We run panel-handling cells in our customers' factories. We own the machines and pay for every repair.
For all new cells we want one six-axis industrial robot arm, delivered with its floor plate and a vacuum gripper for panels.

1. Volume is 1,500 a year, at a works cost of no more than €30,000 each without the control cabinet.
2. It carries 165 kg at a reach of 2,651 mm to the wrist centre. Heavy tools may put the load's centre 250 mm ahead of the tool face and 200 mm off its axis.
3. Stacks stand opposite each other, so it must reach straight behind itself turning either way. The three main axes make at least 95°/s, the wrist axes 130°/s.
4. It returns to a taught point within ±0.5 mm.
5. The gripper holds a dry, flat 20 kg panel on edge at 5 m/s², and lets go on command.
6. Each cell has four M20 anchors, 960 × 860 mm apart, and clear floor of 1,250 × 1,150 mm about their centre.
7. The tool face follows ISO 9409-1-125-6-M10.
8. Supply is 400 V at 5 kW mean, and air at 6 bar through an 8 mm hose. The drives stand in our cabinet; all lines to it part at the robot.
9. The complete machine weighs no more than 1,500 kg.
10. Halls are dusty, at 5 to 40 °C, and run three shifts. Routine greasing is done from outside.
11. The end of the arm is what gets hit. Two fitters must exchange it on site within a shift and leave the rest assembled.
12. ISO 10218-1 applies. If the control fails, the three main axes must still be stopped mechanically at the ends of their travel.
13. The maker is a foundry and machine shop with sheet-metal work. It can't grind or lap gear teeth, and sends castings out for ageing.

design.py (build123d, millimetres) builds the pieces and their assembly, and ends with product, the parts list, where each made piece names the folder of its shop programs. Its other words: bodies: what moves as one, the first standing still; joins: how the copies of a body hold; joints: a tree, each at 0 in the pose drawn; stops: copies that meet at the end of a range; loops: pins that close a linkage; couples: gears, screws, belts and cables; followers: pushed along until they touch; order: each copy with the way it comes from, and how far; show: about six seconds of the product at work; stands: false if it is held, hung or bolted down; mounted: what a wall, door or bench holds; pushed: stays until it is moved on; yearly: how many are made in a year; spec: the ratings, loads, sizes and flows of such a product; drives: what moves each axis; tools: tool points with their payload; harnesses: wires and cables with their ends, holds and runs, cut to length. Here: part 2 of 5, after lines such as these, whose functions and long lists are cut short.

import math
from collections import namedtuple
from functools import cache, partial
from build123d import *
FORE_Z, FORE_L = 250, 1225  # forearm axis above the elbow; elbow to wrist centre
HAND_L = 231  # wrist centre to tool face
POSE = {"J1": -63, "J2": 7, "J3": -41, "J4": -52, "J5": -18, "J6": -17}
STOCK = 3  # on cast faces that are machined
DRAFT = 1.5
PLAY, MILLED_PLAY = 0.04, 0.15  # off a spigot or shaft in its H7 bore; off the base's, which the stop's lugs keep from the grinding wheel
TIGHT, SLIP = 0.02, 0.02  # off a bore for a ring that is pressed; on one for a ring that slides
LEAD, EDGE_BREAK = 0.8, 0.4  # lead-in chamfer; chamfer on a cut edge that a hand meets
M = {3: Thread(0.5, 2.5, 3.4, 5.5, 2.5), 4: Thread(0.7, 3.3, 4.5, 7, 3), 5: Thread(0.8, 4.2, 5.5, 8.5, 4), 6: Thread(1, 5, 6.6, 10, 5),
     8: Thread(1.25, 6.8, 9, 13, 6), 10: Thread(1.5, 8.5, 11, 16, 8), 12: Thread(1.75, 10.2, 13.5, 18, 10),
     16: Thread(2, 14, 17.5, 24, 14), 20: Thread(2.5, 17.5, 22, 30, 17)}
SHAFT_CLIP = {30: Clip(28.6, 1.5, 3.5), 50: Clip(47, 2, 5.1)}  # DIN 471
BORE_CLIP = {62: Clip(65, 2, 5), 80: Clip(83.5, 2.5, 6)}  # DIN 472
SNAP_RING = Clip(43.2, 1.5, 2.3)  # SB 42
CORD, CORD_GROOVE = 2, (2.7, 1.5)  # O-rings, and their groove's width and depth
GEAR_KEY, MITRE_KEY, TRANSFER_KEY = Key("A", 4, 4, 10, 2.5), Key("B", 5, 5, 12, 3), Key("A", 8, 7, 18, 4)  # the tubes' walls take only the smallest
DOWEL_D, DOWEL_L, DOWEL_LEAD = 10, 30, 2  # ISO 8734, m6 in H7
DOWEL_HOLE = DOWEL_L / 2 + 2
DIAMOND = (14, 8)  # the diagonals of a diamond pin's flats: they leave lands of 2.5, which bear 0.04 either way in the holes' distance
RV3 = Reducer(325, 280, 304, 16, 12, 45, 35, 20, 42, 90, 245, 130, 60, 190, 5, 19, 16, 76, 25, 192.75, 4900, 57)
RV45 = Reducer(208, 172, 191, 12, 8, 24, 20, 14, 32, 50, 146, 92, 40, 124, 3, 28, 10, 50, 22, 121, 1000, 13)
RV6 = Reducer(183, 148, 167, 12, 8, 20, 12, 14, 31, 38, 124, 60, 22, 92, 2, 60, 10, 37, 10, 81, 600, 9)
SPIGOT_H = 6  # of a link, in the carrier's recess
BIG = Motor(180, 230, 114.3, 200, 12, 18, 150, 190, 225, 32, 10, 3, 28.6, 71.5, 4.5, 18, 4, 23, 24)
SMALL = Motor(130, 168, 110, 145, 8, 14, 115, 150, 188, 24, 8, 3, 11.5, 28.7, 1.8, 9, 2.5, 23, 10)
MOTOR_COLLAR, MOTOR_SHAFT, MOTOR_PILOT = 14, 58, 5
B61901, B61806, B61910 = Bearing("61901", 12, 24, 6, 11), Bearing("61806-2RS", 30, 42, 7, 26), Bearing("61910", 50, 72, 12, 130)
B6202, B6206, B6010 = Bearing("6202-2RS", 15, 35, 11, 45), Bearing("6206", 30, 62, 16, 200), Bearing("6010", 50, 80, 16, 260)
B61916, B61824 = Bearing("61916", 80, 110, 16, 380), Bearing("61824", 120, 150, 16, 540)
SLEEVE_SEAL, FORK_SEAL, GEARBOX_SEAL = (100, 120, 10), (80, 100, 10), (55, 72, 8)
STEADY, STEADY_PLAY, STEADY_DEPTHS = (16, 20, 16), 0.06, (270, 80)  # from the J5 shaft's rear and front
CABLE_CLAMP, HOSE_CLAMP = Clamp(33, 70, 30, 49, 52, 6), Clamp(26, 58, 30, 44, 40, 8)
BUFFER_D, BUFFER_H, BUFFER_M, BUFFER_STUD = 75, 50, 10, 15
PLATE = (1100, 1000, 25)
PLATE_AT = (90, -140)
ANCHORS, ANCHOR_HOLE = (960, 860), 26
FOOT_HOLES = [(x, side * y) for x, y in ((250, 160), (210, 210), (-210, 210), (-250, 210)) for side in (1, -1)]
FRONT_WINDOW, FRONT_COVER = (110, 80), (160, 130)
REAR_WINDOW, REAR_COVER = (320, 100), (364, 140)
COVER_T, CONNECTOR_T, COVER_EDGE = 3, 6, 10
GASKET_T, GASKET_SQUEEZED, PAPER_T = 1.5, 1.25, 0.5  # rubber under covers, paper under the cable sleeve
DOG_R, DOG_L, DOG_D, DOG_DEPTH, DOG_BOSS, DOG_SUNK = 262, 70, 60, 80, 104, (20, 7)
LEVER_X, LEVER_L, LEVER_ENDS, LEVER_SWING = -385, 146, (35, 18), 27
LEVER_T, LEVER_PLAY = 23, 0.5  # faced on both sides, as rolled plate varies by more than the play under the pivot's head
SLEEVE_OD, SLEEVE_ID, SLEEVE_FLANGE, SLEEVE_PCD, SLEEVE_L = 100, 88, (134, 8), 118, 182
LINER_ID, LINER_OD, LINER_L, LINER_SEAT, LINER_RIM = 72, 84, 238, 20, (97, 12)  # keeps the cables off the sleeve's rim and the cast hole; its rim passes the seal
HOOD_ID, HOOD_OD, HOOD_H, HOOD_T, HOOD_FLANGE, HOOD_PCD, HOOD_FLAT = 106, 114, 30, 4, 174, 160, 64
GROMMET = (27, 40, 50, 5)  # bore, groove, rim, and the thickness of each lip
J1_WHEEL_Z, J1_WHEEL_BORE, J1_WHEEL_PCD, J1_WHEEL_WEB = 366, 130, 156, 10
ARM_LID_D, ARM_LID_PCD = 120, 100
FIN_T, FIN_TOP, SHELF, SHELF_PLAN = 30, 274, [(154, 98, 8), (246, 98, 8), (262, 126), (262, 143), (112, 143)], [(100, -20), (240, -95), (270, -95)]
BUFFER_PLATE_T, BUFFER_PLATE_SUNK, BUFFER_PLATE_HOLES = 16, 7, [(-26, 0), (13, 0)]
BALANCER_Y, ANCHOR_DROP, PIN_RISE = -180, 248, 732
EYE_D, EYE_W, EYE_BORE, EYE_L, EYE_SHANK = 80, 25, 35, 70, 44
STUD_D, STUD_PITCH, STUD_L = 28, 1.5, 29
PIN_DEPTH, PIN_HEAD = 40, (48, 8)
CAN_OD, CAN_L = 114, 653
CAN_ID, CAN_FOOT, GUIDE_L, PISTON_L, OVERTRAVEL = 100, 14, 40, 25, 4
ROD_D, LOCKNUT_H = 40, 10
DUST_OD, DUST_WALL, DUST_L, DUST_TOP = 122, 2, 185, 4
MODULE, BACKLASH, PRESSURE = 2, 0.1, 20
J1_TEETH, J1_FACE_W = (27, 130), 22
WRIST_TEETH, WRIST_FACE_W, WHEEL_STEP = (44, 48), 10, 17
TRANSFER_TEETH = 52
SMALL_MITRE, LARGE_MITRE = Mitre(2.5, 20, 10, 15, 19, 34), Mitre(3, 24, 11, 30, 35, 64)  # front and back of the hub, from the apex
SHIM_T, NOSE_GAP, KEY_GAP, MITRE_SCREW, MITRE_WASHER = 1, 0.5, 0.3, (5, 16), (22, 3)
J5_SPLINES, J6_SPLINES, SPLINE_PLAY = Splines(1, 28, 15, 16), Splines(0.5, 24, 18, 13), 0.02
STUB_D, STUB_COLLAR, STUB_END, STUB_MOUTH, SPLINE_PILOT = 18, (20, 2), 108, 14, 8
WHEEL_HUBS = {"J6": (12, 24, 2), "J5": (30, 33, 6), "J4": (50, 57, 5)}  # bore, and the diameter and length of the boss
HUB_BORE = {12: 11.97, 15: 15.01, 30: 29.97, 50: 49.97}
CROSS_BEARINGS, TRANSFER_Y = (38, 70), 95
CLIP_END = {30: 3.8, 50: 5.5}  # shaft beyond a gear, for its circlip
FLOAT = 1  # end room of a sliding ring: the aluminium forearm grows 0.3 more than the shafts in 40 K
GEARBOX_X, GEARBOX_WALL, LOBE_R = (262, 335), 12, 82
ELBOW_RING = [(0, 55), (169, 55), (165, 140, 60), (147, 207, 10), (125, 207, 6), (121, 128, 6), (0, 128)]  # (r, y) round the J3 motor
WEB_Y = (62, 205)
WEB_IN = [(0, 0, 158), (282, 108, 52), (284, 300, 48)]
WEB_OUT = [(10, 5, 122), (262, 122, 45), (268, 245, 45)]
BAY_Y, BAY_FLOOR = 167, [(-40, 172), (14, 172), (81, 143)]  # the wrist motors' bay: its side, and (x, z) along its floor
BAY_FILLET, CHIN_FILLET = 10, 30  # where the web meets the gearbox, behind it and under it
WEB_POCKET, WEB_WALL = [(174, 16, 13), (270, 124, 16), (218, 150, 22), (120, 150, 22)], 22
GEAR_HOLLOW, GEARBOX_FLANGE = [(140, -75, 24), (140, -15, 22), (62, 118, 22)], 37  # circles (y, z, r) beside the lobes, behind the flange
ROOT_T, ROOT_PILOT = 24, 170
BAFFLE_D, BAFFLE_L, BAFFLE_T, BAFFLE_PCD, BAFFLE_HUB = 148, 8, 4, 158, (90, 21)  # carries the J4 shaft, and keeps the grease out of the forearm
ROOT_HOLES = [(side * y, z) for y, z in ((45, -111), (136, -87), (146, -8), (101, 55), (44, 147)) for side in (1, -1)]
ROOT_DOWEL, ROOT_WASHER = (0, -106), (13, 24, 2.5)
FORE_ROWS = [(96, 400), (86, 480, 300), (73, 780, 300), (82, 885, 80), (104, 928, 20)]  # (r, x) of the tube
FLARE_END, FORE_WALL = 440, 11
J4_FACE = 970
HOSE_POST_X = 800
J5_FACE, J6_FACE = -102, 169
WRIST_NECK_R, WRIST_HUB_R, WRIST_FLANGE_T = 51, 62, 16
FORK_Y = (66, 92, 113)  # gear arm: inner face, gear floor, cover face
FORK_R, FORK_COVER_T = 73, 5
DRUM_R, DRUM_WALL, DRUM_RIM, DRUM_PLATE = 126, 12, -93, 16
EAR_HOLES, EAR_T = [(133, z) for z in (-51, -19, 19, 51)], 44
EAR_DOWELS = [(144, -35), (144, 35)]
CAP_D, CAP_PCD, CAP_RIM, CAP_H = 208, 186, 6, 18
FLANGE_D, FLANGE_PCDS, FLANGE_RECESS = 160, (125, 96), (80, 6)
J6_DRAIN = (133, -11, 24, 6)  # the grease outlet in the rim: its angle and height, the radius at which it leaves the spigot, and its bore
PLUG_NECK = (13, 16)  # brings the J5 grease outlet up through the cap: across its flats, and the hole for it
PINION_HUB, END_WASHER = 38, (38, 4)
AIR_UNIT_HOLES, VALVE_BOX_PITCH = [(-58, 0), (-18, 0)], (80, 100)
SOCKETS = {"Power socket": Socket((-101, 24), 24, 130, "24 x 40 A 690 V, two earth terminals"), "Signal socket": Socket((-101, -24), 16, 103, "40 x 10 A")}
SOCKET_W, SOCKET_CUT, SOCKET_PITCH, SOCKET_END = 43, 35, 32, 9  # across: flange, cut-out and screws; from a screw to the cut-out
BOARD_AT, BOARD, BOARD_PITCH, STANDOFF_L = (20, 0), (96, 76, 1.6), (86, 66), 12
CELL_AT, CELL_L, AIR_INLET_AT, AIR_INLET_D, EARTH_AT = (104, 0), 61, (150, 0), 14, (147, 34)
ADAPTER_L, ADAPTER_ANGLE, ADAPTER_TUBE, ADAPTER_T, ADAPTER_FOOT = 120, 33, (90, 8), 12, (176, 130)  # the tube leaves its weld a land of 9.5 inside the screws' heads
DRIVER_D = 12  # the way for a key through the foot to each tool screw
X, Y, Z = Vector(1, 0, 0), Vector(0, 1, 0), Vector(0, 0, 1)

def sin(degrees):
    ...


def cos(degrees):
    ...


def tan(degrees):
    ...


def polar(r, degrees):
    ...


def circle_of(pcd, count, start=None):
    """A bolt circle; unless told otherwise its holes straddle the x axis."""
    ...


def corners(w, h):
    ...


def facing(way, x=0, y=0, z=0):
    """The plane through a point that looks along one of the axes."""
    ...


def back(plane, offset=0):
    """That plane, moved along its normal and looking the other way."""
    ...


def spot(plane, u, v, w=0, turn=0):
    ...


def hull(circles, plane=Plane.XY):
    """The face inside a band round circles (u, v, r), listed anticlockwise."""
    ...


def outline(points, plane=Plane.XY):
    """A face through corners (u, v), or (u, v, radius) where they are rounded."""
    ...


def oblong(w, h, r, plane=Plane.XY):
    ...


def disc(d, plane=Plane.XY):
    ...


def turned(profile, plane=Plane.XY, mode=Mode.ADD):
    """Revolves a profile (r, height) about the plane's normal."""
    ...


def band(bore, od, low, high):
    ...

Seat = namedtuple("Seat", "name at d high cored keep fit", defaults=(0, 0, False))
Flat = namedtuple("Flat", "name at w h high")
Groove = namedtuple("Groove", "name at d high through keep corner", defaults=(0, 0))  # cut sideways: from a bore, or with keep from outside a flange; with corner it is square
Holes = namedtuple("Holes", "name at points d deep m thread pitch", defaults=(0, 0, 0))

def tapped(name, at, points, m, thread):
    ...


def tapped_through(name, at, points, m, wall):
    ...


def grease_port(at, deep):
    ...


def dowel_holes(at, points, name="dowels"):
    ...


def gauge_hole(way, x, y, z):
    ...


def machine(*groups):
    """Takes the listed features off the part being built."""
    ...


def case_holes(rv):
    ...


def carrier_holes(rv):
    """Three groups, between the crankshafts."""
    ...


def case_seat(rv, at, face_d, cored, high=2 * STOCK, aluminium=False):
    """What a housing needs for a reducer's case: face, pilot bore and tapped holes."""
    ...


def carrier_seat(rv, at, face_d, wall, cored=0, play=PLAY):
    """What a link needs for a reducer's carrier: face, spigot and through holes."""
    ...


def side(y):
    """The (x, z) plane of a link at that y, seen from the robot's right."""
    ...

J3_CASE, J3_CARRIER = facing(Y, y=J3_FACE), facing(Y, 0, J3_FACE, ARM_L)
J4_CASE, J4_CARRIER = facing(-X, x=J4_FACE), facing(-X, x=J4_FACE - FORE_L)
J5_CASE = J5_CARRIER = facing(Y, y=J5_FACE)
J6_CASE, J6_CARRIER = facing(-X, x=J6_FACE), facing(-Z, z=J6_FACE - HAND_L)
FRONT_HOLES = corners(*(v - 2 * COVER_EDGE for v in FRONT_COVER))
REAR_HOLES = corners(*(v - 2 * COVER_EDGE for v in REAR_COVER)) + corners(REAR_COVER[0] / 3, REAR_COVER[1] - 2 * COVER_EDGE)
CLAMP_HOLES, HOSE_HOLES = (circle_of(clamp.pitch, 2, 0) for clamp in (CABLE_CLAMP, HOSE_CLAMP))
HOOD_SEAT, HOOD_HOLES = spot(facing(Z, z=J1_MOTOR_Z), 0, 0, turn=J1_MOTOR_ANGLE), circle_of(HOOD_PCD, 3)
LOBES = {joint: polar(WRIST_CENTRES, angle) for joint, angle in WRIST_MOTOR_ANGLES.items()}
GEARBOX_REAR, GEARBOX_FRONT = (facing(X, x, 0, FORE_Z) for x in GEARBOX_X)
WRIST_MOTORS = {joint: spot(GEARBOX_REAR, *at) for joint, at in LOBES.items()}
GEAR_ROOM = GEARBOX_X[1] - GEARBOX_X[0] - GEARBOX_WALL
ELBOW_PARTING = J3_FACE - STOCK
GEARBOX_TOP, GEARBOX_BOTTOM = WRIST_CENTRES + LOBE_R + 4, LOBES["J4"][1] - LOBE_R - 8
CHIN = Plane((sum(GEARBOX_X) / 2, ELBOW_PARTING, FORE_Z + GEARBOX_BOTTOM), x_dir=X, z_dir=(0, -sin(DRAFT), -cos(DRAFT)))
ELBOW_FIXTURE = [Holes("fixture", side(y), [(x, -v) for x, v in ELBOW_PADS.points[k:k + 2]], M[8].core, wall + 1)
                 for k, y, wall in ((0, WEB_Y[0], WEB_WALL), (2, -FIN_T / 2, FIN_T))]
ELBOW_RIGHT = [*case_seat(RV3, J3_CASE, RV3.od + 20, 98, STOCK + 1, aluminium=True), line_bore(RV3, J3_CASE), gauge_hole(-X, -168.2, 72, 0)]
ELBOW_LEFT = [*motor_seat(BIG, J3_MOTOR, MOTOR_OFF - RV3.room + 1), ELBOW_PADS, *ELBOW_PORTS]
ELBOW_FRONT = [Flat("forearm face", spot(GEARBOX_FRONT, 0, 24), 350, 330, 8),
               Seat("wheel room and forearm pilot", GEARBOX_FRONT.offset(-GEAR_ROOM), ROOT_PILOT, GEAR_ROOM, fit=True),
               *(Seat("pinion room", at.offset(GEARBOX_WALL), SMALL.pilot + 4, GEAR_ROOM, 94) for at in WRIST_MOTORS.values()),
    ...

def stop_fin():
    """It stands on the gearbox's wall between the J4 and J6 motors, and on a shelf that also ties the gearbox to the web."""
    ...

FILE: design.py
@cache
def elbow_skin():
    with BuildPart() as skin:
        loft([hull(WEB_IN, side(WEB_Y[0])), hull(WEB_OUT, side(WEB_Y[1]))])
        fillet(skin.faces().sort_by(Axis.Y)[-1].edges(), 28)
        turned([(0, ELBOW_RING[-1][1]), (127, ELBOW_RING[-1][1]), (131, 240), (0, 240)], facing(Y), Mode.SUBTRACT)
        turned(ELBOW_RING, facing(Y))
        fall, lobe = tan(DRAFT), LOBE_R + 2
        section = [(ELBOW_PARTING, GEARBOX_TOP - 60, 60), (-30, GEARBOX_TOP - 60 - (ELBOW_PARTING + 30) * fall, 60), (*LOBES["J4"], lobe),
                   (-80, GEARBOX_BOTTOM + 60 + (ELBOW_PARTING + 80) * fall, 60), (ELBOW_PARTING, GEARBOX_BOTTOM + 60, 60), (*LOBES["J6"], lobe)]
        extrude(hull(section, GEARBOX_REAR.offset(-2)), GEARBOX_X[1] - GEARBOX_X[0] + 2 + STOCK)
        add(stop_fin())
        extrude(outline(SHELF, side(WEB_Y[0] + 5)), WEB_Y[0] + 5)
        for z, x0, x1 in ((SHELF[0][1], SHELF[0][0] + 3, SHELF[1][0] - 3), (CHIN.origin.Z, SHELF[1][0] - 3, GEARBOX_X[1] - 6)):
            y, r = WEB_Y[0], CHIN_FILLET
            extrude(outline([(y + 5, z + 5), (y - r - 2, z + 5), (y - r - 2, z + 1), (y + 0.5, z + 1, r), (y + 0.5, z - r), (y + 5, z - r)], facing(X, x0)), x1 - x0)
    return skin.part


@cache
def elbow_rooms():
    """The J3 reducer's room, and the wrist motors' bay with the gear room ahead of it."""
    with BuildPart() as reducer:
        turned([(0, -10), (RV3.pilot / 2 - STOCK, -10), (RV3.pilot / 2 - 5, RV3.room - STOCK), (BIG.pilot / 2 - 4, RV3.room - STOCK),
                (BIG.pilot / 2 - 4, 80), (0, 80)], J3_CASE)
    with BuildPart() as bay:
        extrude(outline([*BAY_FLOOR, (GEARBOX_X[0] - 2, BAY_FLOOR[-1][1]), (GEARBOX_X[0] - 2, 370), (BAY_FLOOR[0][0], 370)], side(BAY_Y)), BAY_Y - 20)
        fillet(bay.edges().filter_by(Axis.Z).sort_by_distance((GEARBOX_X[0], BAY_Y, FORE_Z))[0], BAY_FILLET)
        extrude(hull(WEB_POCKET, side(WEB_Y[1] - WEB_WALL)), WEB_Y[1] - WEB_Y[0] - 2 * WEB_WALL)
        for at in WRIST_MOTORS.values():
            extrude(disc(SMALL.pilot - 6, at.offset(-10)), 95)
        floor = GEARBOX_REAR.offset(GEARBOX_WALL + STOCK)
        extrude(disc(164, floor), 70)
        extrude(hull([*GEAR_HOLLOW, *((*LOBES[joint], SMALL.pilot / 2 + 6) for joint in ("J5", "J4"))], floor), GEAR_ROOM - STOCK - GEARBOX_FLANGE)
    return reducer.part, bay.part


def make_elbow_housing():
    with BuildPart() as housing:
        add(elbow_skin())
        add(elbow_rooms(), mode=Mode.SUBTRACT)
        machine(ELBOW_RIGHT, ELBOW_LEFT, ELBOW_FRONT, ELBOW_FIXTURE)
    return housing.part


# ================================================================ forearm
ROOT_FACE, ROOT_BACK = facing(-X, x=GEARBOX_X[1]), facing(X, x=GEARBOX_X[1] + ROOT_T)  # metal on metal, with flange sealant
ROOT_MOUTH, BAFFLE_HOLES = ROOT_FACE.offset(SPIGOT_H), circle_of(BAFFLE_PCD, 3, 90)
J4_BEARING = J4_CASE.offset(50)
J4_SEAL_SEAT = back(J4_BEARING, B6010.width + GEARBOX_SEAL[2] + 2 * FLOAT)
HOSE_POST = spot(facing(Y, HOSE_POST_X, 100, 0), 0, 0, turn=90)
FORE_PORTS = [grease_port(facing(sign * Z, J4_FACE - 23, 0, sign * RV45.od / 2), 22) for sign in (1, -1)]
FORE_WEB = [grease_port(spot(back(J4_CASE, RV45.room), *at), 50) for at in circle_of(106, 4)]  # hold it on the mill, and are then plugged
FORE_ROOT = [Seat("spigot top", ROOT_MOUTH, 190, 2 * STOCK, 130), Seat("root face and spigot", ROOT_FACE, 364, SPIGOT_H, keep=ROOT_PILOT - PLAY),
             Seat("baffle seat", ROOT_MOUTH.offset(-BAFFLE_L - 1), BAFFLE_D, BAFFLE_L + 1, 130, fit=True), tapped("baffle", ROOT_MOUTH, BAFFLE_HOLES, 4, 10),
             dowel_holes(ROOT_FACE, [(ROOT_DOWEL[0], -ROOT_DOWEL[1])])]
FORE_TIP = [*case_seat(RV45, J4_CASE, RV45.od + 12, 66, aluminium=True), gauge_hole(-Y, J4_FACE - 12, -RV45.od / 2, 0),
            Seat("bearing seat", back(J4_BEARING, B6010.width), B6010.od + SLIP, 50 + B6010.width - RV45.room, 66, fit=True),
            Seat("seal seat", J4_SEAL_SEAT, GEARBOX_SEAL[1], GEARBOX_SEAL[2] + 2 * FLOAT, 60, fit=True),
            Groove("circlip groove", back(J4_BEARING), BORE_CLIP[80].groove, BORE_CLIP[80].t + 0.1, B6010.od), *FORE_WEB, *FORE_PORTS,
            tapped("hose clamp", HOSE_POST, HOSE_HOLES, 8, 20)]
FORE_BOLTS = [Holes("root screws", ROOT_BACK, ROOT_HOLES, M[12].clear, ROOT_T + 1)]


def flare_section(x, share):
    """From the three-lobed root (share 1) to the round tube (share 0)."""
    lobes = [LOBES["J5"], LOBES["J4"], (0, LOBES["J4"][1] - 4), LOBES["J6"]]
    return hull([(y * share, z * share, LOBE_R + 8 * (1 - share)) for y, z in lobes], facing(X, x=x))


@cache
def forearm_skin():
    root = GEARBOX_X[1]
    with BuildPart() as skin:
        extrude(flare_section(root - STOCK, 1), ROOT_T + STOCK + 1)
        step = (FLARE_END - root - ROOT_T - 1) / 3
        loft([flare_section(root + ROOT_T + 1 + k * step, share) for k, share in enumerate((1, 0.52, 0.2, 0.03))])
        turned([(0, root - SPIGOT_H - STOCK), (88, root - SPIGOT_H - STOCK), (90, root), *FORE_ROWS, (RV45.od / 2, J4_FACE + STOCK), (0, J4_FACE + STOCK)], facing(X))
        extrude(oblong(HOSE_CLAMP.across + 12, HOSE_CLAMP.along + 12, 14, HOSE_POST.offset(-45)), 45, taper=8)
    return skin.part


@cache
def forearm_room():
    web = J4_SEAL_SEAT.origin.X - 5
    with BuildPart() as room:
        turned([(0, GEARBOX_X[1] - 20), (72, GEARBOX_X[1] - 20), (72, GEARBOX_X[1] + 10, 20), (86, 400, 40), *((r - FORE_WALL, x, f) for r, x, f in FORE_ROWS[1:3]),
                (72, web, 10), (32, web), (32, J4_FACE - RV45.room + STOCK), (RV45.pilot / 2 - 4, J4_FACE - RV45.room + STOCK),
                (RV45.pilot / 2 - STOCK, J4_FACE + 10), (0, J4_FACE + 10)], facing(X))
    return room.part


def forearm_notches():
    """Room for the root screws and their washers."""
    return [extrude(hull([(y, z, 13.5), (1.3 * y, 1.3 * z, 18)], ROOT_BACK), FLARE_END - ROOT_BACK.origin.X) for y, z in ROOT_HOLES]


def make_forearm():
    rooms = [forearm_room(), *forearm_notches()]
    with BuildPart() as forearm:
        add(forearm_skin())
        add(rooms, mode=Mode.SUBTRACT)
        machine(FORE_ROOT, FORE_TIP, FORE_BOLTS)
    return forearm.part


# ================================================================ wrist
WRIST_ROOT = J4_FACE + RV45.out - FORE_L
MITRE_SHOULDER = LARGE_MITRE.back - B6010.width
MITRE_ROOM = 77.5  # lets the large mitre gear in, and leaves a shoulder for its bearing
CROSS_X = MODULE * TRANSFER_TEETH
WRIST_SCREWS = facing(X, x=WRIST_ROOT + WRIST_FLANGE_T)
WRIST_PORTS = [grease_port(facing(sign * Z, 0, 0, sign * WRIST_HUB_R), 28) for sign in (1, -1)]


def mitre_seat(way, mouth, floor):
    """Room, bearing seat and circlip groove for a large mitre gear that comes in from that way; a long way in is wider than the seat."""
    at, rim = facing(way), min(mouth, 105)
    return [*[Seat("way in", at.offset(rim), B6010.od + 2, mouth - rim, 66)] * (mouth > rim),
            Seat("bearing seat", at.offset(MITRE_SHOULDER), B6010.od + SLIP, rim - MITRE_SHOULDER, 66, fit=True),
            Seat("gear room", at.offset(floor), MITRE_ROOM, MITRE_SHOULDER - floor, 44),
            Groove("circlip groove", at.offset(LARGE_MITRE.back), BORE_CLIP[80].groove, BORE_CLIP[80].t + 0.1, B6010.od)]


def cross_seat(x):
    """Seat and circlip groove for the two bearings of a cross shaft."""
    at = facing(Y, x=x)
    return [Seat("bearing seat", at.offset(CROSS_BEARINGS[0]), B6206.od + SLIP, FORK_Y[1] - CROSS_BEARINGS[0], 46, fit=True),
            Seat("gear way", at.offset(14), 56, CROSS_BEARINGS[0] - 14, 44),
            Groove("circlip groove", at.offset(CROSS_BEARINGS[1] + B6206.width), BORE_CLIP[62].groove, BORE_CLIP[62].t + 0.1, B6206.od)]


WRIST_REAR = [*carrier_seat(RV45, J4_CARRIER, RV45.hub + 14, WRIST_FLANGE_T, 66), *mitre_seat(-X, SPIGOT_H - WRIST_ROOT, 24),
              Groove("seat of the carrier screws", WRIST_SCREWS, RV45.hub + 2, 6, RV45.hub, 2 * WRIST_NECK_R + 3)]
WRIST_RIGHT = [*case_seat(RV45, J5_CASE, RV45.od + 12, 66), *mitre_seat(-Y, -J5_FACE - RV45.room, -30), *WRIST_PORTS]
WRIST_FIXTURE = Holes("fixture", back(J5_CASE), [case_holes(RV45)[k] for k in (2, 8)], M[6].clear, 42)  # two of the case's holes go through
WRIST_GAUGES = [gauge_hole(-Y, WRIST_ROOT + WRIST_FLANGE_T / 2, -RV45.hub / 2, 0), gauge_hole(Z, 0, DRUM_RIM + 8, RV45.od / 2)]
WRIST_LEFT = [Seat("trunnion end", facing(Y, y=FORK_Y[1]), 100, 2 * STOCK, 46),
              Seat("trunnion", facing(Y, y=FORK_Y[0] - 3), 2 * WRIST_HUB_R + 6, FORK_Y[1] - FORK_Y[0] + 3, keep=B61916.bore), *cross_seat(0)]


@cache
def wrist_skin():
    flange = WRIST_ROOT + WRIST_FLANGE_T
    with BuildPart() as skin:
        turned([(0, J5_FACE - STOCK), (RV45.od / 2, J5_FACE - STOCK), (RV45.od / 2, -72, 12), (88, -60, 10), (WRIST_HUB_R, -55, 3), (WRIST_HUB_R, FORK_Y[0] - 3, 10),
                (44, FORK_Y[0]), (43, FORK_Y[1] + STOCK), (0, FORK_Y[1] + STOCK)], spot(facing(Y), 0, 0))
        turned([(0, WRIST_ROOT - SPIGOT_H - STOCK), (RV45.recess / 2 + STOCK, WRIST_ROOT - SPIGOT_H - STOCK), (RV45.recess / 2 + 5, WRIST_ROOT - STOCK),
                (RV45.hub / 2, WRIST_ROOT - STOCK), (RV45.hub / 2, flange + 1.5), (WRIST_NECK_R, flange + 3.5, 2.5), (WRIST_NECK_R, 0), (0, 0)], facing(X))
    return skin.part


@cache
def wrist_room():
    with BuildPart() as room:
        turned([(0, J5_FACE - 10), (RV45.pilot / 2 - STOCK, J5_FACE - 10), (RV45.pilot / 2 - 4, J5_FACE + RV45.room - STOCK), (36, J5_FACE + RV45.room - STOCK),
                (36, 27), (22, 27), (22, FORK_Y[1] + 10), (0, FORK_Y[1] + 10)], facing(Y))
        extrude(disc(70, facing(-X, x=-27)), -WRIST_ROOT - 10)
    return room.part


def make_wrist_body():
    with BuildPart() as body:
        add(wrist_skin())
        add(wrist_room(), mode=Mode.SUBTRACT)
        machine(WRIST_REAR, WRIST_RIGHT, WRIST_LEFT, WRIST_GAUGES, [WRIST_FIXTURE])
    return body.part


FORK_FACE = facing(Y, y=FORK_Y[2])
FORK_HOLES = [(u, sign * v) for u, v in (polar(FORK_R - 9, 155), polar(FORK_R - 9, 105), (CROSS_X / 2, FORK_R - 12), (148, 50)) for sign in (1, -1)]
FORK_PLAN = [(0, 0, FORK_R), (140, -42, 28), (140, 42, 28)]
EAR_FACE = side(DRUM_RIM)
TILT_PORTS = [grease_port(facing(sign * Z, 105, 0, sign * 52), 26) for sign in (1, -1)]
TILT_LEFT = [Flat("cover face", spot(FORK_FACE, CROSS_X / 2, 0), CROSS_X + 2 * FORK_R + 16, 2 * FORK_R + 16, 2 * STOCK),
             *(Seat("gear room", facing(Y, x, FORK_Y[1]), CROSS_X + 8, FORK_Y[2] - FORK_Y[1], cored) for x, cored in ((0, 84), (CROSS_X, 44))),
             Seat("fork bearing seat", facing(Y, y=FORK_Y[1] - B61916.width), B61916.od - TIGHT, B61916.width, 84, fit=True),
             Seat("seal seat", facing(Y, y=FORK_Y[0] - 1), FORK_SEAL[1], FORK_SEAL[2] + 1, 84, fit=True), *cross_seat(CROSS_X),
             tapped("cover", FORK_FACE, FORK_HOLES, 6, 12), *TILT_PORTS]
TILT_FRONT = [*case_seat(RV6, J6_CASE, RV6.od + 3, 54, 12), gauge_hole(Z, J6_FACE - 9, 0, RV6.od / 2)]
TILT_RIGHT = [Flat("drum pad", spot(EAR_FACE, 136, 0), 76, 160, 2 * STOCK), tapped("drum screws", EAR_FACE, EAR_HOLES, 10, 19), dowel_holes(EAR_FACE, EAR_DOWELS, "pin seats")]


@cache
def tilt_skin():
    with BuildPart() as pad:
        extrude(hull([(sign * u, sign * v, 16) for sign in (1, -1) for u, v in ((6, -52), (7.5, 0), (6, 52))], facing(-Y, 134)), STOCK - DRUM_RIM)
        for sign in (1, -1):
            split(bisect_by=Plane((0, 10, 0), z_dir=(0, -cos(35), -sign * sin(35))))
    with BuildPart() as skin:
        extrude(hull(FORK_PLAN, facing(Y, y=FORK_Y[0] - 1)), FORK_Y[2] + STOCK + 1 - FORK_Y[0])
        fillet(skin.faces().sort_by(Axis.Y)[0].edges(), 13)
        for sign in (1, -1):
            split(bisect_by=Plane((0, FORK_Y[0] - 0.5, 0), z_dir=(0, cos(DRAFT), sign * sin(DRAFT))))
        turned([(0, 67), (9, 67.5, 10), (52, 93, 20), (52, 116, 10), (82, 131, 10), (RV6.od / 2, 143, 10), (RV6.od / 2, J6_FACE + STOCK), (0, J6_FACE + STOCK)], spot(facing(X), 0, 0, turn=90))
        extrude(disc(77, facing(Y, CROSS_X + 1)), FORK_Y[0] + 5)
        add(pad.part)
    return skin.part


@cache
def tilt_room():
    with BuildPart() as room:
        turned([(0, 76), (8, 76), (31, 90, 4), (31, J6_FACE - RV6.room + STOCK), (RV6.pilot / 2 - 4, J6_FACE - RV6.room + STOCK),
                (RV6.pilot / 2 - STOCK, J6_FACE + 14), (0, J6_FACE + 14)], facing(X))
        extrude(disc(50, facing(Y, CROSS_X)), FORK_Y[2])
        extrude(disc(FORK_SEAL[1] - 8, facing(Y, y=FORK_Y[0] - 1)), 40)
        for x in (0, CROSS_X):
            extrude(disc(CROSS_X + 2, facing(Y, x, FORK_Y[1] + STOCK)), 30)
    return room.part


def make_tilt_housing():
    with BuildPart() as housing:
        add(tilt_skin())
        add(tilt_room(), mode=Mode.SUBTRACT)
        machine(TILT_LEFT, TILT_FRONT, TILT_RIGHT)
    return housing.part


DRUM_BACK = side(J5_FACE - RV45.out - DRUM_PLATE)
EAR_BACK = EAR_FACE.offset(EAR_T)
DRUM_CAP_HOLES = tapped_through("cap", DRUM_BACK, circle_of(CAP_PCD, 6), 6, DRUM_PLATE)
DRUM_INSIDE = [Flat("rim and ear", spot(back(EAR_FACE), 18, 0), 2 * DRUM_R + 56, 2 * DRUM_R + 16, STOCK + 1), *carrier_seat(RV45, J5_CARRIER, RV45.hub + 14, DRUM_PLATE)]
DRUM_PORTS = [grease_port(DRUM_BACK, DRUM_PLATE + SPIGOT_H + 2)]
DRUM_OUTSIDE = [Seat("cap face", DRUM_BACK, 2 * DRUM_R, 2 * STOCK), DRUM_CAP_HOLES, *DRUM_PORTS]
DRUM_EAR = [*(Seat("counterbore", spot(EAR_BACK, *p), 20, 36) for p in EAR_HOLES), Holes("ear screws", EAR_BACK, EAR_HOLES, M[10].clear, EAR_T + 1)]
DRUM_REAMED = [dowel_holes(back(EAR_FACE), EAR_DOWELS, "pin seats"), gauge_hole(Z, 0, DRUM_RIM - 14, DRUM_R - 1)._replace(deep=DRUM_WALL + 2)]


@cache
def drum_skin():
    rim, plate = DRUM_RIM + STOCK, J5_FACE - RV45.out
    with BuildPart() as skin:
        extrude(hull([(20, 0, 98), (134, -48, 27), (134, 48, 27)], side(rim)), 68, taper=4)
        fillet(skin.faces().sort_by(Axis.Y)[0].edges(), 14)
        turned([(0, plate - DRUM_PLATE - STOCK), (DRUM_R - 4, plate - DRUM_PLATE - STOCK, 20), (DRUM_R, rim), (0, rim)], facing(Y))
    return skin.part


@cache
def drum_room():
    rim, plate = DRUM_RIM + STOCK, J5_FACE - RV45.out
    with BuildPart() as room:
        turned([(0, plate + SPIGOT_H + STOCK), (RV45.recess / 2 + STOCK, plate + SPIGOT_H + STOCK), (RV45.recess / 2 + 5, plate + STOCK), (RV45.hub / 2, plate + STOCK),
                (RV45.hub / 2 + 5, plate - 3), (DRUM_R - DRUM_WALL - 4, plate - 3, 8), (DRUM_R - DRUM_WALL, rim + 1), (0, rim + 1)], facing(Y))
    return room.part


def make_wrist_drum():
    with BuildPart() as drum:
        add(drum_skin())
        add(drum_room(), mode=Mode.SUBTRACT)
        machine(DRUM_INSIDE, DRUM_OUTSIDE, DRUM_EAR, DRUM_REAMED)
    return drum.part


# ================================================================ gears and shafts
def lathe_part(profile, *cuts):
    with BuildPart() as part:
        turned(profile)
        machine(cuts)
    return part.part


def stepped(bore, *steps, lead=0.5):
    """The profile of a hub: steps (diameter, from, to) from one end to the other, with a lead-in at both ends."""
    rim = [(d / 2, z) for d, *ends in steps for z in ends]
    (r0, z0), (r1, z1), r = rim[0], rim[-1], bore / 2
    inside = [(r + lead, z1), (r, z1 - lead), (r, z0 + lead), (r + lead, z0)] if bore else [(0, z1), (0, z0)]
    return [(r0 - lead, z0), (r0, z0 + lead), *rim[1:-1], (r1, z1 - lead), (r1 - lead, z1), *inside]


def flank(module, teeth, top=1, backlash=BACKLASH):
    """(radius, angle from the tooth's middle) up an involute flank, from the root to that many modules over the pitch circle."""
    pitch = module * teeth / 2
    base, root = pitch * cos(PRESSURE), pitch - 1.25 * module
    roll = lambda r: math.tan(a := math.acos(min(base / r, 1))) - a
    half = (math.pi * module / 2 - backlash) / (2 * pitch) + roll(pitch)
    return [(r, math.degrees(half - roll(r))) for r in (root + k * (1.25 + top) * module / 6 for k in range(7))]


def toothed(teeth, z, module=MODULE, top=1, backlash=BACKLASH):
    """A spur gear's outline, one tooth on +x."""
    edges, step, form = [], 360 / teeth, flank(module, teeth, top, backlash)
    for k in range(teeth):
        up, down = ([polar(r, k * step + sign * a) for r, a in form] for sign in (-1, 1))
        root, angle = form[0]
        edges += [Edge.make_spline(up), Edge.make_line(up[-1], down[-1]), Edge.make_spline(down[::-1]), Edge.make_line(down[0], polar(root, (k + 1) * step - angle))]
    return Pos(0, 0, z) * Face(Wire(edges))


def tip_d(splines):
    return splines.module * (splines.teeth + 2)


def minor_d(splines):
    """The hub's bore, before it is broached."""
    return splines.module * (splines.teeth - 2)


def neck_d(splines):
    """The shaft beside its splines, where the hob runs out."""
    return splines.module * (splines.teeth - 2.5) - 0.15


def spline_bore(splines, z=0):
    return toothed(splines.teeth, z, splines.module, 1 + SPLINE_PLAY / 2 / splines.module, 0)


def cut_splines(splines, low):
    teeth = toothed(splines.teeth, low, splines.module, 1.05, SPLINE_PLAY)
    extrude(disc(tip_d(splines) + 2, facing(Z, z=low)) - teeth, splines.long, mode=Mode.SUBTRACT)


Keyway = namedtuple("Keyway", "wide reach")


def keyway(bore, wide, proud):
    return Keyway(wide, bore / 2 + proud + 0.3)


def hub_keyway(bore, key):
    return keyway(bore, key.wide, key.high - key.depth)


def keyway_face(way, z=0):
    return Face.make_rect(way.reach, way.wide, facing(Z, way.reach / 2, 0, z))


def key_seat(key, d, z, sign=1):
    """The floor under a key, on the +x or the -x side of a shaft."""
    return Plane((sign * (d / 2 - key.depth), 0, z), x_dir=Z, z_dir=sign * X)


def key_run(key):
    """The straight part of its flank."""
    return key.long - key.wide * (key.form == "A")


def key_slot(key, at=Plane.XY):
    return hull([(sign * key_run(key) / 2, 0, key.wide / 2) for sign in (1, -1)], at)


def cut_key_seat(key, *where):
    extrude(key_slot(key, key_seat(key, *where)), key.high, mode=Mode.SUBTRACT)

MITRE_KEYWAY = hub_keyway(SMALL_MITRE.bore, MITRE_KEY)
BIG_KEYWAY, SMALL_KEYWAY = (keyway(motor.shaft, motor.key_w, motor.key_h) for motor in (BIG, SMALL))
# teeth, where they begin and end, the turned blank, and the keyway that is broached through it
Spur = namedtuple("Spur", "teeth low high blank keyway")
PINION_L = MOTOR_SHAFT - MOTOR_COLLAR
TRANSFER_HUB = CROSS_BEARINGS[1] + B6206.width


def spur(teeth, low, wide, bore, way, hub, span):
    start, end = span
    steps = [(hub, start, low), (MODULE * (teeth + 2), low, low + wide), (hub, low + wide, end)]
    return Spur(teeth, low, low + wide, stepped(bore, *(s for s in steps if s[2] > s[1]), lead=0.3), way)


J1_PINION = spur(J1_TEETH[0], PINION_L - J1_FACE_W - 2, J1_FACE_W + 2, BIG.shaft, BIG_KEYWAY, 47, (0, PINION_L))
END_PINION = spur(WRIST_TEETH[0], 2 * WHEEL_STEP, WRIST_FACE_W, SMALL.shaft, SMALL_KEYWAY, PINION_HUB, (0, PINION_L))
MIDDLE_PINION = spur(WRIST_TEETH[0], WHEEL_STEP, WRIST_FACE_W, SMALL.shaft, SMALL_KEYWAY, PINION_HUB, (0, PINION_L))
WHEELS = {joint: spur(WRIST_TEETH[1], 0, WRIST_FACE_W, HUB_BORE[d], hub_keyway(d, GEAR_KEY), boss, (-long, WRIST_FACE_W)) for joint, (d, boss, long) in WHEEL_HUBS.items()}
TRANSFER_GEAR = spur(TRANSFER_TEETH, TRANSFER_Y, WRIST_FACE_W, HUB_BORE[B6206.bore], hub_keyway(B6206.bore, TRANSFER_KEY), 43, (TRANSFER_HUB, TRANSFER_Y + WRIST_FACE_W))
J1_WHEEL = Spur(J1_TEETH[1], 0, J1_FACE_W, [(J1_WHEEL_BORE / 2, LEAD), (J1_WHEEL_BORE / 2 + LEAD, 0), *band(200, MODULE * (J1_TEETH[1] + 2), 0, J1_FACE_W)[1:],
                                            (100, J1_WHEEL_WEB), (J1_WHEEL_BORE / 2, J1_WHEEL_WEB)], None)
J1_WHEEL_HOLES = Holes("centre gear screws", facing(Z, z=J1_WHEEL_WEB), circle_of(J1_WHEEL_PCD, 6), M[8].clear, J1_WHEEL_WEB + 1)


def make_spur_gear(gear, *cuts):
    with BuildPart() as part:
        turned(gear.blank)
        extrude(disc(MODULE * (gear.teeth + 4), facing(Z, z=gear.low)) - toothed(gear.teeth, gear.low), gear.high - gear.low, mode=Mode.SUBTRACT)
        if gear.keyway:
            extrude(keyway_face(gear.keyway), 120, both=True, mode=Mode.SUBTRACT)
        machine(cuts)
    return part.part


def cone_distance(mitre):
    return mitre.module * mitre.teeth / math.sqrt(2)


def mitre_blank(mitre):
    """About the pitch cone's apex, the hub toward +z."""
    heel = cone_distance(mitre)
    toe = heel - mitre.face
    on_cone = lambda s, h: ((s + h) / math.sqrt(2), (s - h) / math.sqrt(2))
    bore = (HUB_BORE[mitre.bore] if mitre is SMALL_MITRE else minor_d(J5_SPLINES)) / 2
    inner, outer = toe * math.sqrt(2), heel * math.sqrt(2)
    tips = [on_cone(toe, mitre.module * toe / heel), on_cone(heel, mitre.module)]
    lead = 0.3 if mitre is SMALL_MITRE else 1.5
    mouth = [(bore + lead, mitre.back), (bore, mitre.back - lead)]
    if mitre is SMALL_MITRE:
        return [(bore, mitre.front), (inner - mitre.front, mitre.front), *tips, (22, outer - 22), (22, mitre.back), *mouth]
    seat, shoulder, nose, floor = B6010.bore / 2, MITRE_SHOULDER - SHIM_T, (B6202.od - TIGHT / 2) / 2, mitre.front + B6202.width
    return [(bore, floor), (nose, floor), (nose, mitre.front + 0.5), (nose + 0.5, mitre.front), (inner - mitre.front, mitre.front), *tips, (29, outer - 29), (29, shoulder),
            (seat, shoulder), (seat, mitre.back - LEAD), (seat - LEAD, mitre.back), *mouth]


def mitre_flank(mitre):
    """One flank of the gap on +x, at the heel: the back cone's involute, from root to tip."""
    teeth, heel = mitre.teeth * math.sqrt(2), cone_distance(mitre)
    flat = [polar(r, 180 / teeth - a) for r, a in flank(mitre.module, teeth, 1.25)]
    return [Vector(up / math.sqrt(2), across, (2 * heel - up) / math.sqrt(2)) for up, across in flat]


def make_mitre_gear(mitre):
    def gap(size):
        one, other = ([Vector(p.X, sign * p.Y, p.Z) * size for p in mitre_flank(mitre)] for sign in (1, -1))
        return Wire([Edge.make_spline(one), Edge.make_line(one[-1], other[-1]), Edge.make_spline(other[::-1]), Edge.make_line(other[0], one[0])])

    with BuildPart() as gear:
        turned(mitre_blank(mitre))
        with PolarLocations(0, mitre.teeth, 180 / mitre.teeth):
            add(Solid.make_loft([gap(0.6), gap(1.1)], ruled=True), mode=Mode.SUBTRACT)
        broached = Face.make_rect(2 * MITRE_KEYWAY.reach, MITRE_KEYWAY.wide) if mitre is SMALL_MITRE else spline_bore(J5_SPLINES)
        extrude(broached, mitre.back, mode=Mode.SUBTRACT)
    return gear.part


# The three concentric shafts are measured back from the wrist centre, and stay in the forearm when the wrist comes off. J4 is located at its front and floats
# in the baffle; J5 is located in the J4 shaft's rear end; J6 floats between the housing's wall and the wrist's stub shaft.
# steps: (diameter, from, to); keys: (key, diameter, middle, side); grooves: (diameter, low edge); seats: what is bored into the ends; splines: (size, from).
Shaft = namedtuple("Shaft", "bore steps keys grooves seats splines", defaults=((), None))
WHEEL_Z = {joint: FORE_L - GEARBOX_X[0] - MOTOR_COLLAR - k * WHEEL_STEP - WRIST_FACE_W for k, joint in enumerate(WHEEL_HUBS)}
HUB_Z = {joint: (z - WHEEL_HUBS[joint][2], z + WRIST_FACE_W) for joint, z in WHEEL_Z.items()}
WHEEL_KEYS = {joint: (GEAR_KEY, d, WHEEL_Z[joint] + WRIST_FACE_W / 2 - 1, 1) for joint, (d, *_) in WHEEL_HUBS.items()}
REAR_BEARING_Z = {"J4": HUB_Z["J4"][0] - B61910.width, "J5": HUB_Z["J5"][0] - B61806.width, "J6": HUB_Z["J6"][1] + MOTOR_COLLAR - GEARBOX_WALL}
J4_SOCKET = (32, 46)  # in the J4 input gear
J4_NOSE, J4_SHOULDER, J4_END = FORE_L - J4_FACE + J4_SOCKET[0], FORE_L - J4_BEARING.origin.X + B6010.width, HUB_Z["J4"][1] + CLIP_END[50]
STUB_SHOULDER, SMALL_NOSE, SMALL_SHOULDER = LARGE_MITRE.front + B6202.width, SMALL_MITRE.front + NOSE_GAP, SMALL_MITRE.back + SHIM_T
J5_NOSE, J5_BODY, J5_END = LARGE_MITRE.back - J5_SPLINES.long, LARGE_MITRE.back + J5_SPLINES.runout, HUB_Z["J5"][1] + CLIP_END[30]
J6_BODY = STUB_END + FLOAT / 2
J6_NECK = J6_BODY - J6_SPLINES.runout
J6_NOSE, SNAP_RING_Z = J6_NECK - J6_SPLINES.long, REAR_BEARING_Z["J5"] + B61806.width
MITRE_KEYS = [(MITRE_KEY, SMALL_MITRE.bore, SMALL_MITRE.front + KEY_GAP + MITRE_KEY.long / 2, sign) for sign in (1, -1)]
NOSE_THREAD = tapped("end screw", facing(-Z, z=SMALL_NOSE), [(0, 0)], MITRE_SCREW[0], MITRE_SCREW[1] - 2)
BUSH_SEATS = [facing(Z, z=J5_END - STEADY_DEPTHS[0]), facing(-Z, z=J5_NOSE + STEADY_DEPTHS[1])]
# The J4 wheel's shrink closes the bearing seat under it by 0.02.
J4_SHAFT = Shaft(40, [(50, J4_NOSE, J4_SHOULDER), (GEARBOX_SEAL[0], J4_SHOULDER, REAR_BEARING_Z["J4"]), (50, REAR_BEARING_Z["J4"], J4_END)],
                 [(GEAR_KEY, 50, FORE_L - J4_FACE + sum(J4_SOCKET) / 2, 1), WHEEL_KEYS["J4"]], [(50, HUB_Z["J4"][1])],
                 [Seat("bearing seat", facing(Z, z=REAR_BEARING_Z["J5"]), B61806.od + 2 * SLIP, J4_END - REAR_BEARING_Z["J5"], fit=True),
                  Groove("snap ring groove", facing(Z, z=SNAP_RING_Z), SNAP_RING.groove, SNAP_RING.t + 0.1, B61806.od)])
J5_SHAFT = Shaft(19, [(tip_d(J5_SPLINES), J5_NOSE, LARGE_MITRE.back), (neck_d(J5_SPLINES), LARGE_MITRE.back, J5_BODY), (32, J5_BODY, REAR_BEARING_Z["J5"]),
                      (30, REAR_BEARING_Z["J5"], J5_END)], [WHEEL_KEYS["J5"]], [(30, HUB_Z["J5"][1])],
                 [seat for at, deep in zip(BUSH_SEATS, STEADY_DEPTHS)
                  for seat in (Seat("way", at.offset(STEADY[2]), STEADY[1] + 0.5, deep - STEADY[2]), Seat("bush seat", at, STEADY[1], deep))], (J5_SPLINES, J5_NOSE))
J6_SHAFT = Shaft(0, [(neck_d(J6_SPLINES), J6_NOSE - SPLINE_PILOT, J6_NOSE), (tip_d(J6_SPLINES), J6_NOSE, J6_NECK), (neck_d(J6_SPLINES), J6_NECK, J6_BODY),
                     (STEADY[0] - STEADY_PLAY, J6_BODY, HUB_Z["J6"][0]), (12, HUB_Z["J6"][0], REAR_BEARING_Z["J6"] + B61901.width)],
                 [WHEEL_KEYS["J6"]], [], [], (J6_SPLINES, J6_NOSE))
STUB_SHAFT = Shaft(0, [(SMALL_MITRE.bore, SMALL_NOSE, STUB_SHOULDER), (STUB_COLLAR[0], STUB_SHOULDER, STUB_SHOULDER + STUB_COLLAR[1]), (STUB_D, STUB_SHOULDER + STUB_COLLAR[1], STUB_END)],
                   MITRE_KEYS, [], [NOSE_THREAD, Holes("socket", facing(Z, z=STUB_END), [(0, 0)], minor_d(J6_SPLINES), STUB_END - J6_NOSE + SPLINE_PILOT + 3)])
STUB_BROACHED = (J6_NOSE - FLOAT, J6_NECK)
CROSS_SHAFT = Shaft(0, [(SMALL_MITRE.bore, SMALL_NOSE, SMALL_SHOULDER), (30, SMALL_SHOULDER, CROSS_BEARINGS[0] + B6206.width), (37, CROSS_BEARINGS[0] + B6206.width, CROSS_BEARINGS[1]),
                        (30, CROSS_BEARINGS[1], TRANSFER_GEAR.high + CLIP_END[30])],
                    [*MITRE_KEYS, (TRANSFER_KEY, 30, (TRANSFER_HUB + TRANSFER_GEAR.high) / 2, 1)], [(30, TRANSFER_GEAR.high)], [NOSE_THREAD])


def shaft_profile(shaft):
    """As turned; the J4 shaft has a ramp for its seals' lips and a bearing seat inside, and the stub shaft a funnel for the J6 shaft's pilot."""
    profile = stepped(shaft.bore, *shaft.steps, lead=0.3)
    if shaft.splines:
        r, z = shaft.steps[0][0] / 2, shaft.steps[0][1]
        profile[:2] = [(r - 1, z), (r, z + 1)]
    if shaft is J4_SHAFT:
        (r, z), seat, floor = profile[4], shaft.seats[0].d / 2, shaft.seats[0].at.origin.Z
        profile[-4:-2] = [(seat + LEAD, J4_END), (seat, J4_END - LEAD), (seat, floor), (shaft.bore / 2, floor)]
        profile[4:5] = [(r, z - 1.5), (r - 0.6, z)]
    if shaft is STUB_SHAFT:
        r, bore = STUB_MOUTH / 2, minor_d(J6_SPLINES) / 2
        profile[-2:-1] = [(r + 0.3, STUB_END), (r, STUB_END - 0.3), (r, J6_NECK + r - bore), (bore, J6_NECK), (0, J6_NECK)]
    return profile


def cut_groove(d, low):
    turned(band(SHAFT_CLIP[d].groove, d + 2, low, low + SHAFT_CLIP[d].t + 0.1), mode=Mode.SUBTRACT)


def make_shaft(shaft):
    with BuildPart() as part:
        turned(shaft_profile(shaft))
        for groove in shaft.grooves:
            cut_groove(*groove)
        for key in shaft.keys:
            cut_key_seat(*key)
        machine(seat for seat in shaft.seats if seat.name != "bearing seat")
        if shaft.splines:
            cut_splines(*shaft.splines)
        if shaft is STUB_SHAFT:
            extrude(spline_bore(J6_SPLINES, STUB_BROACHED[0]), STUB_END - STUB_BROACHED[0], mode=Mode.SUBTRACT)
    return part.part


def make_key(size):
    with BuildPart() as key:
        extrude(key_slot(size) if size.form == "A" else Face.make_rect(size.long, size.wide), size.high)
        chamfer(key.edges().filter_by(Plane.XY), 0.2)
    return key.part


def make_dowel():
    """The tapered end, at the origin, goes in first."""
    r = (DOWEL_D + TIGHT / 2) / 2
    with BuildPart() as dowel:
        turned([(0, 0), (r - DOWEL_LEAD * tan(15), 0), (r, DOWEL_LEAD), (r, DOWEL_L, 0.8), (0, DOWEL_L)])
    return dowel.part


def make_diamond_pin():
    """Below the origin a round shank, p6 in H7 so that it can't turn; above it a head that bears along x only. It fills both holes to their floors."""
    shank, head, taper, (long, short) = (DOWEL_D + TIGHT) / 2, (DOWEL_D - SLIP) / 2, DOWEL_LEAD * tan(15), DIAMOND
    with BuildPart() as pin:
        turned([(0, -DOWEL_HOLE), (shank - taper, -DOWEL_HOLE), (shank, DOWEL_LEAD - DOWEL_HOLE), (shank, 0),
                (head, 0), (head, DOWEL_HOLE - DOWEL_LEAD), (head - taper, DOWEL_HOLE), (0, DOWEL_HOLE)])
        with BuildSketch():
            Circle(DOWEL_D)
            Polygon((long / 2, 0), (0, short / 2), (-long / 2, 0), (0, -short / 2), mode=Mode.SUBTRACT)
        extrude(amount=DOWEL_HOLE, mode=Mode.SUBTRACT)
    return pin.part


# ================================================================ turned pieces
WASHER_PROFILE = stepped(M[8].clear, (END_WASHER[0], 0, END_WASHER[1]), lead=0.3)
MITRE_WASHER_PROFILE = stepped(M[MITRE_SCREW[0]].clear, (MITRE_WASHER[0], 0, MITRE_WASHER[1]), lead=0.3)[:-4] + [(M[MITRE_SCREW[0]].clear / 2, z) for z in (MITRE_WASHER[1], 0)]
SLEEVE_PROFILE = stepped(SLEEVE_ID, (SLEEVE_FLANGE[0], 0, SLEEVE_FLANGE[1]), (SLEEVE_OD, SLEEVE_FLANGE[1], SLEEVE_L), lead=1.5)
SLEEVE_HOLES = Holes("screws", facing(-Z), circle_of(SLEEVE_PCD, 4), M[6].clear, SLEEVE_FLANGE[1] + 1)
LINER_PROFILE = [(LINER_ID / 2, -LINER_L, 5), (LINER_OD / 2, -LINER_L), (LINER_OD / 2, -LINER_SEAT - 4), (SLEEVE_ID / 2 + 0.05, -LINER_SEAT), (SLEEVE_ID / 2 + 0.05, 0),
                 (LINER_RIM[0] / 2, 0), (LINER_RIM[0] / 2, LINER_RIM[1], 3), (LINER_ID / 2, LINER_RIM[1], 9)]
HOOD_PROFILE = [(HOOD_ID / 2, 0), (HOOD_FLANGE / 2, 0), (HOOD_FLANGE / 2, HOOD_T), (HOOD_OD / 2, HOOD_T), (HOOD_OD / 2, HOOD_H, 3), (GROMMET[1] / 2, HOOD_H),
                (GROMMET[1] / 2, HOOD_H - HOOD_T), (HOOD_ID / 2, HOOD_H - HOOD_T)]
HOOD_CUTS = [Flat("flat", facing(-Z, HOOD_FLAT + 20, 0, HOOD_T + 0.5), 40, HOOD_FLANGE, HOOD_T + 1), Holes("screws", facing(Z, z=HOOD_T), HOOD_HOLES, M[5].clear, HOOD_T + 1)]
SEAL_FLOOR, BAFFLE_GROOVE = BAFFLE_T - B61910.width - 2 * FLOAT - GEARBOX_SEAL[2], (BAFFLE_D - 2 * CORD_GROOVE[1], -5.5, CORD_GROOVE[0])
BAFFLE_BORE = B61910.od + SLIP
BAFFLE_PROFILE = [*stepped(0, (BAFFLE_HUB[0], -BAFFLE_HUB[1], -BAFFLE_L), (BAFFLE_D - PLAY, -BAFFLE_L, 0), (ROOT_PILOT - 0.4, 0, BAFFLE_T))[:-2], (BAFFLE_BORE / 2 + LEAD, BAFFLE_T),
                  (BAFFLE_BORE / 2, BAFFLE_T - LEAD), (BAFFLE_BORE / 2, SEAL_FLOOR), (32, SEAL_FLOOR), (32, -BAFFLE_HUB[1])]
BAFFLE_PROFILE[3:4] = [(BAFFLE_D / 2 - LEAD, -BAFFLE_L), ((BAFFLE_D - PLAY) / 2, LEAD - BAFFLE_L)]
BAFFLE_SCREWS = Holes("screws", facing(Z, z=BAFFLE_T), BAFFLE_HOLES, M[4].clear, BAFFLE_T + 1)
BAFFLE_CUTS = [BAFFLE_SCREWS, Groove("O-ring", facing(Z, z=BAFFLE_GROOVE[1]), BAFFLE_D, BAFFLE_GROOVE[2], BAFFLE_D, BAFFLE_GROOVE[0])]
CAP_PROFILE = [(0, 12), (76, 12), (76, 0), (CAP_D / 2, 0), (CAP_D / 2, CAP_RIM - 2), (CAP_D / 2 - 2, CAP_RIM), (86, CAP_RIM), (82, CAP_H - 2, 6), (14, CAP_H), (0, CAP_H)]
CAP_HOLES = Holes("screws", facing(-Z), circle_of(CAP_PCD, 6), M[6].clear, CAP_RIM + 1)
CAP_EYE = Holes("grease outlet", facing(Z, z=CAP_H), [(0, 0)], PLUG_NECK[1], CAP_H - CAP_PROFILE[0][1] + 1)
FLANGE_T = HAND_L - J6_FACE - RV6.out
FLANGE_PROFILE = [*stepped(0, (RV6.recess - PLAY, -FLANGE_T - SPIGOT_H, -FLANGE_T), (FLANGE_D, -FLANGE_T, 0), lead=LEAD)[:-2],
                  (FLANGE_RECESS[0] / 2 + LEAD, 0), (FLANGE_RECESS[0] / 2, -LEAD), (FLANGE_RECESS[0] / 2, -FLANGE_RECESS[1]), (0, -FLANGE_RECESS[1]), (0, -FLANGE_T - SPIGOT_H)]
FLANGE_SUNK, FLANGE_DOWEL = facing(Z, z=-16.5), (0, FLANGE_PCDS[0] / 2)  # the screws' heads lie below the recess
FLANGE_PORTS = [grease_port(Plane(Rot(0, 0, J6_DRAIN[0]) * facing(X, FLANGE_D / 2, 0, J6_DRAIN[1]).location), 13)]
FLANGE_CUTS = [*FLANGE_PORTS, Holes("grease way", FLANGE_PORTS[0].at, [(0, 0)], J6_DRAIN[3], FLANGE_D / 2 - J6_DRAIN[2] + 4),
               Holes("grease way", facing(-Z, *polar(J6_DRAIN[2], J6_DRAIN[0]), -FLANGE_T - SPIGOT_H), [(0, 0)], J6_DRAIN[3] - 0.5, FLANGE_T + SPIGOT_H + J6_DRAIN[1]),
               *(Seat("counterbore", spot(FLANGE_SUNK, *p), 17.5, 17) for p in carrier_holes(RV6)), Holes("carrier screws", FLANGE_SUNK, carrier_holes(RV6), M[10].clear, FLANGE_T - 15),
               *(tapped_through("tool screws", Plane.XY, circle_of(pcd, 6, 0), 10, FLANGE_T) for pcd in FLANGE_PCDS),
               Holes("dowels", Plane.XY, circle_of(FLANGE_PCDS[0], 2, 90), 10, FLANGE_T + 1), Holes("dowels", Plane.XY, circle_of(FLANGE_PCDS[0], 2, 30), 9, 9),
               gauge_hole(Y, 0, FLANGE_D / 2, -FLANGE_T / 2)]

# ================================================================ balancer, along z from its anchor, with the lower arm upright
PIN_PROFILE = stepped(M[12].clear, (EYE_BORE - 0.02, -PIN_DEPTH, EYE_W), (PIN_HEAD[0], EYE_W, EYE_W + PIN_HEAD[1]), lead=LEAD)
DOG_PROFILE = stepped(M[12].clear, (DOG_D - PLAY, -DOG_DEPTH, DOG_L), lead=LEAD)
DOG_PROFILE[-4:-2] = [(DOG_SUNK[0] / 2, DOG_L), (DOG_SUNK[0] / 2, DOG_L - DOG_SUNK[1]), (M[12].clear / 2, DOG_L - DOG_SUNK[1])]
PIN_AT = Vector(PIN_RISE * sin(POSE["J2"]), 0, ANCHOR_DROP + PIN_RISE * cos(POSE["J2"]))
CAN_TOP = EYE_L + CAN_L
PISTON_TOP = CAN_TOP - GUIDE_L - OVERTRAVEL
ROD_TOP = ANCHOR_DROP + PIN_RISE - EYE_L - LOCKNUT_H - DUST_TOP
STUD_TIPS = (EYE_L - STUD_L + 1, ROD_TOP + DUST_TOP + LOCKNUT_H + STUD_L - 1)


def make_gas_cylinder():
    with BuildPart() as cylinder:
        turned(stepped(0, (STUD_D, STUD_TIPS[0], EYE_L), (CAN_OD, EYE_L, CAN_TOP), lead=1))
        turned(band(0, CAN_ID, EYE_L + CAN_FOOT, CAN_TOP - GUIDE_L), mode=Mode.SUBTRACT)
        turned(band(0, ROD_D, CAN_TOP - GUIDE_L, CAN_TOP), mode=Mode.SUBTRACT)
        with BuildSketch(facing(-Z, 0, -38, EYE_L)):  # the charging valve's plug
            RegularPolygon(7, 6, major_radius=False)
        extrude(amount=6)
    return cylinder.part


def make_gas_rod():
    return lathe_part(stepped(0, (CAN_ID - 0.1, PISTON_TOP - PISTON_L, PISTON_TOP), (ROD_D - 2 * PLAY, PISTON_TOP, ROD_TOP), (STUD_D, ROD_TOP, STUD_TIPS[1]), lead=1))


# ================================================================ sheet and plate
# outline, thickness, cut holes (points, diameter), windows, and holes that are drilled afterwards
Sheet = namedtuple("Sheet", "outline t holes windows drilled", defaults=((), (), ()))


def moved(points, by):
    return [(u + by[0], v + by[1]) for u, v in points]


def socket_holes(socket):
    return corners(socket.pitch, SOCKET_PITCH)


def driver_way(u, v):
    """The slot in the adapter's sloping foot over the tool screw at that place."""
    shift = ADAPTER_T * tan(ADAPTER_ANGLE)
    return oblong(DRIVER_D, DRIVER_D / cos(ADAPTER_ANGLE) + shift, DRIVER_D / 2 - 1, facing(Z, -v, shift / 2 - u / cos(ADAPTER_ANGLE)))


FORK_OUTLINE = hull(FORK_PLAN)
VALVE_BOX_HOLES, BOARD_HOLES = corners(*VALVE_BOX_PITCH), corners(*BOARD_PITCH)
SOCKET_HOLES = [hole for socket in SOCKETS.values() for hole in moved(socket_holes(socket), socket.at)]
FLOOR_PLATE = Sheet(oblong(*PLATE[:2], 15, facing(Z, *PLATE_AT)), PLATE[2], [(moved(corners(*ANCHORS), PLATE_AT), ANCHOR_HOLE)],
                    drilled=[tapped_through("foot bolts", facing(Z, z=PLATE[2]), FOOT_HOLES, 20, PLATE[2])])
FRONT_PLATE = Sheet(oblong(*FRONT_COVER, 12), COVER_T, [(FRONT_HOLES, M[6].clear)])
FRONT_GASKET = Sheet(FRONT_PLATE.outline, GASKET_T, FRONT_PLATE.holes, [oblong(*FRONT_WINDOW, 15)])
CONNECTOR_PLATE = Sheet(oblong(*REAR_COVER, 12), CONNECTOR_T, [(REAR_HOLES, M[6].clear), ([AIR_INLET_AT], AIR_INLET_D + 0.5)],
                        [oblong(socket.pitch - 2 * SOCKET_END, SOCKET_CUT, 2, facing(Z, *socket.at)) for socket in SOCKETS.values()],
                        [tapped_through("sockets", facing(Z, z=CONNECTOR_T), SOCKET_HOLES, 4, CONNECTOR_T),
                         tapped_through("battery clamp and earth", facing(Z, z=CONNECTOR_T), [*moved(CLAMP_HOLES, CELL_AT), EARTH_AT], 6, CONNECTOR_T),
                         Holes("board", facing(Z, *BOARD_AT, CONNECTOR_T), BOARD_HOLES, M[3].clear, CONNECTOR_T + 1)])
REAR_GASKET = Sheet(CONNECTOR_PLATE.outline, GASKET_T, CONNECTOR_PLATE.holes[:1], [oblong(*REAR_WINDOW, 15)])
ARM_LID = Sheet(disc(ARM_LID_D), COVER_T, [(circle_of(ARM_LID_PCD, 4), M[6].clear)])
FORK_COVER = Sheet(FORK_OUTLINE, FORK_COVER_T, [(FORK_HOLES, M[6].clear)])
FORK_GASKET = Sheet(FORK_OUTLINE, GASKET_T, FORK_COVER.holes, [(disc(CROSS_X + 8) + disc(CROSS_X + 8, facing(Z, CROSS_X))).face()])
SLEEVE_GASKET = Sheet(disc(SLEEVE_FLANGE[0]), PAPER_T, [(SLEEVE_HOLES.points, M[6].clear), ([(0, 0)], SLEEVE_ID)])
STOP_LEVER = Sheet(hull([(0, 0, LEVER_ENDS[0]), (LEVER_L, 0, LEVER_ENDS[1])]), LEVER_T, [([(0, 0)], EYE_BORE + 1.2)])  # a loose fit, as the laser leaves it
BUFFER_PLATE = Sheet(disc(BUFFER_D), BUFFER_PLATE_T,
                     drilled=[tapped_through("buffer", facing(Z, z=BUFFER_PLATE_T), [(0, 0)], BUFFER_M, BUFFER_PLATE_T),
                              Holes("screws", facing(-Z), BUFFER_PLATE_HOLES, M[6].clear, BUFFER_PLATE_T + 1),
                              *(Seat("counterbore", facing(Z, *at, BUFFER_PLATE_T - BUFFER_PLATE_SUNK), 12, BUFFER_PLATE_SUNK) for at in BUFFER_PLATE_HOLES)])
DUST_DISC = Sheet(disc(DUST_OD), DUST_TOP, [([(0, 0)], STUD_D + 0.5)])
DRIVER_WAYS = [driver_way(*at) for at in circle_of(FLANGE_PCDS[0], 6, 0)]
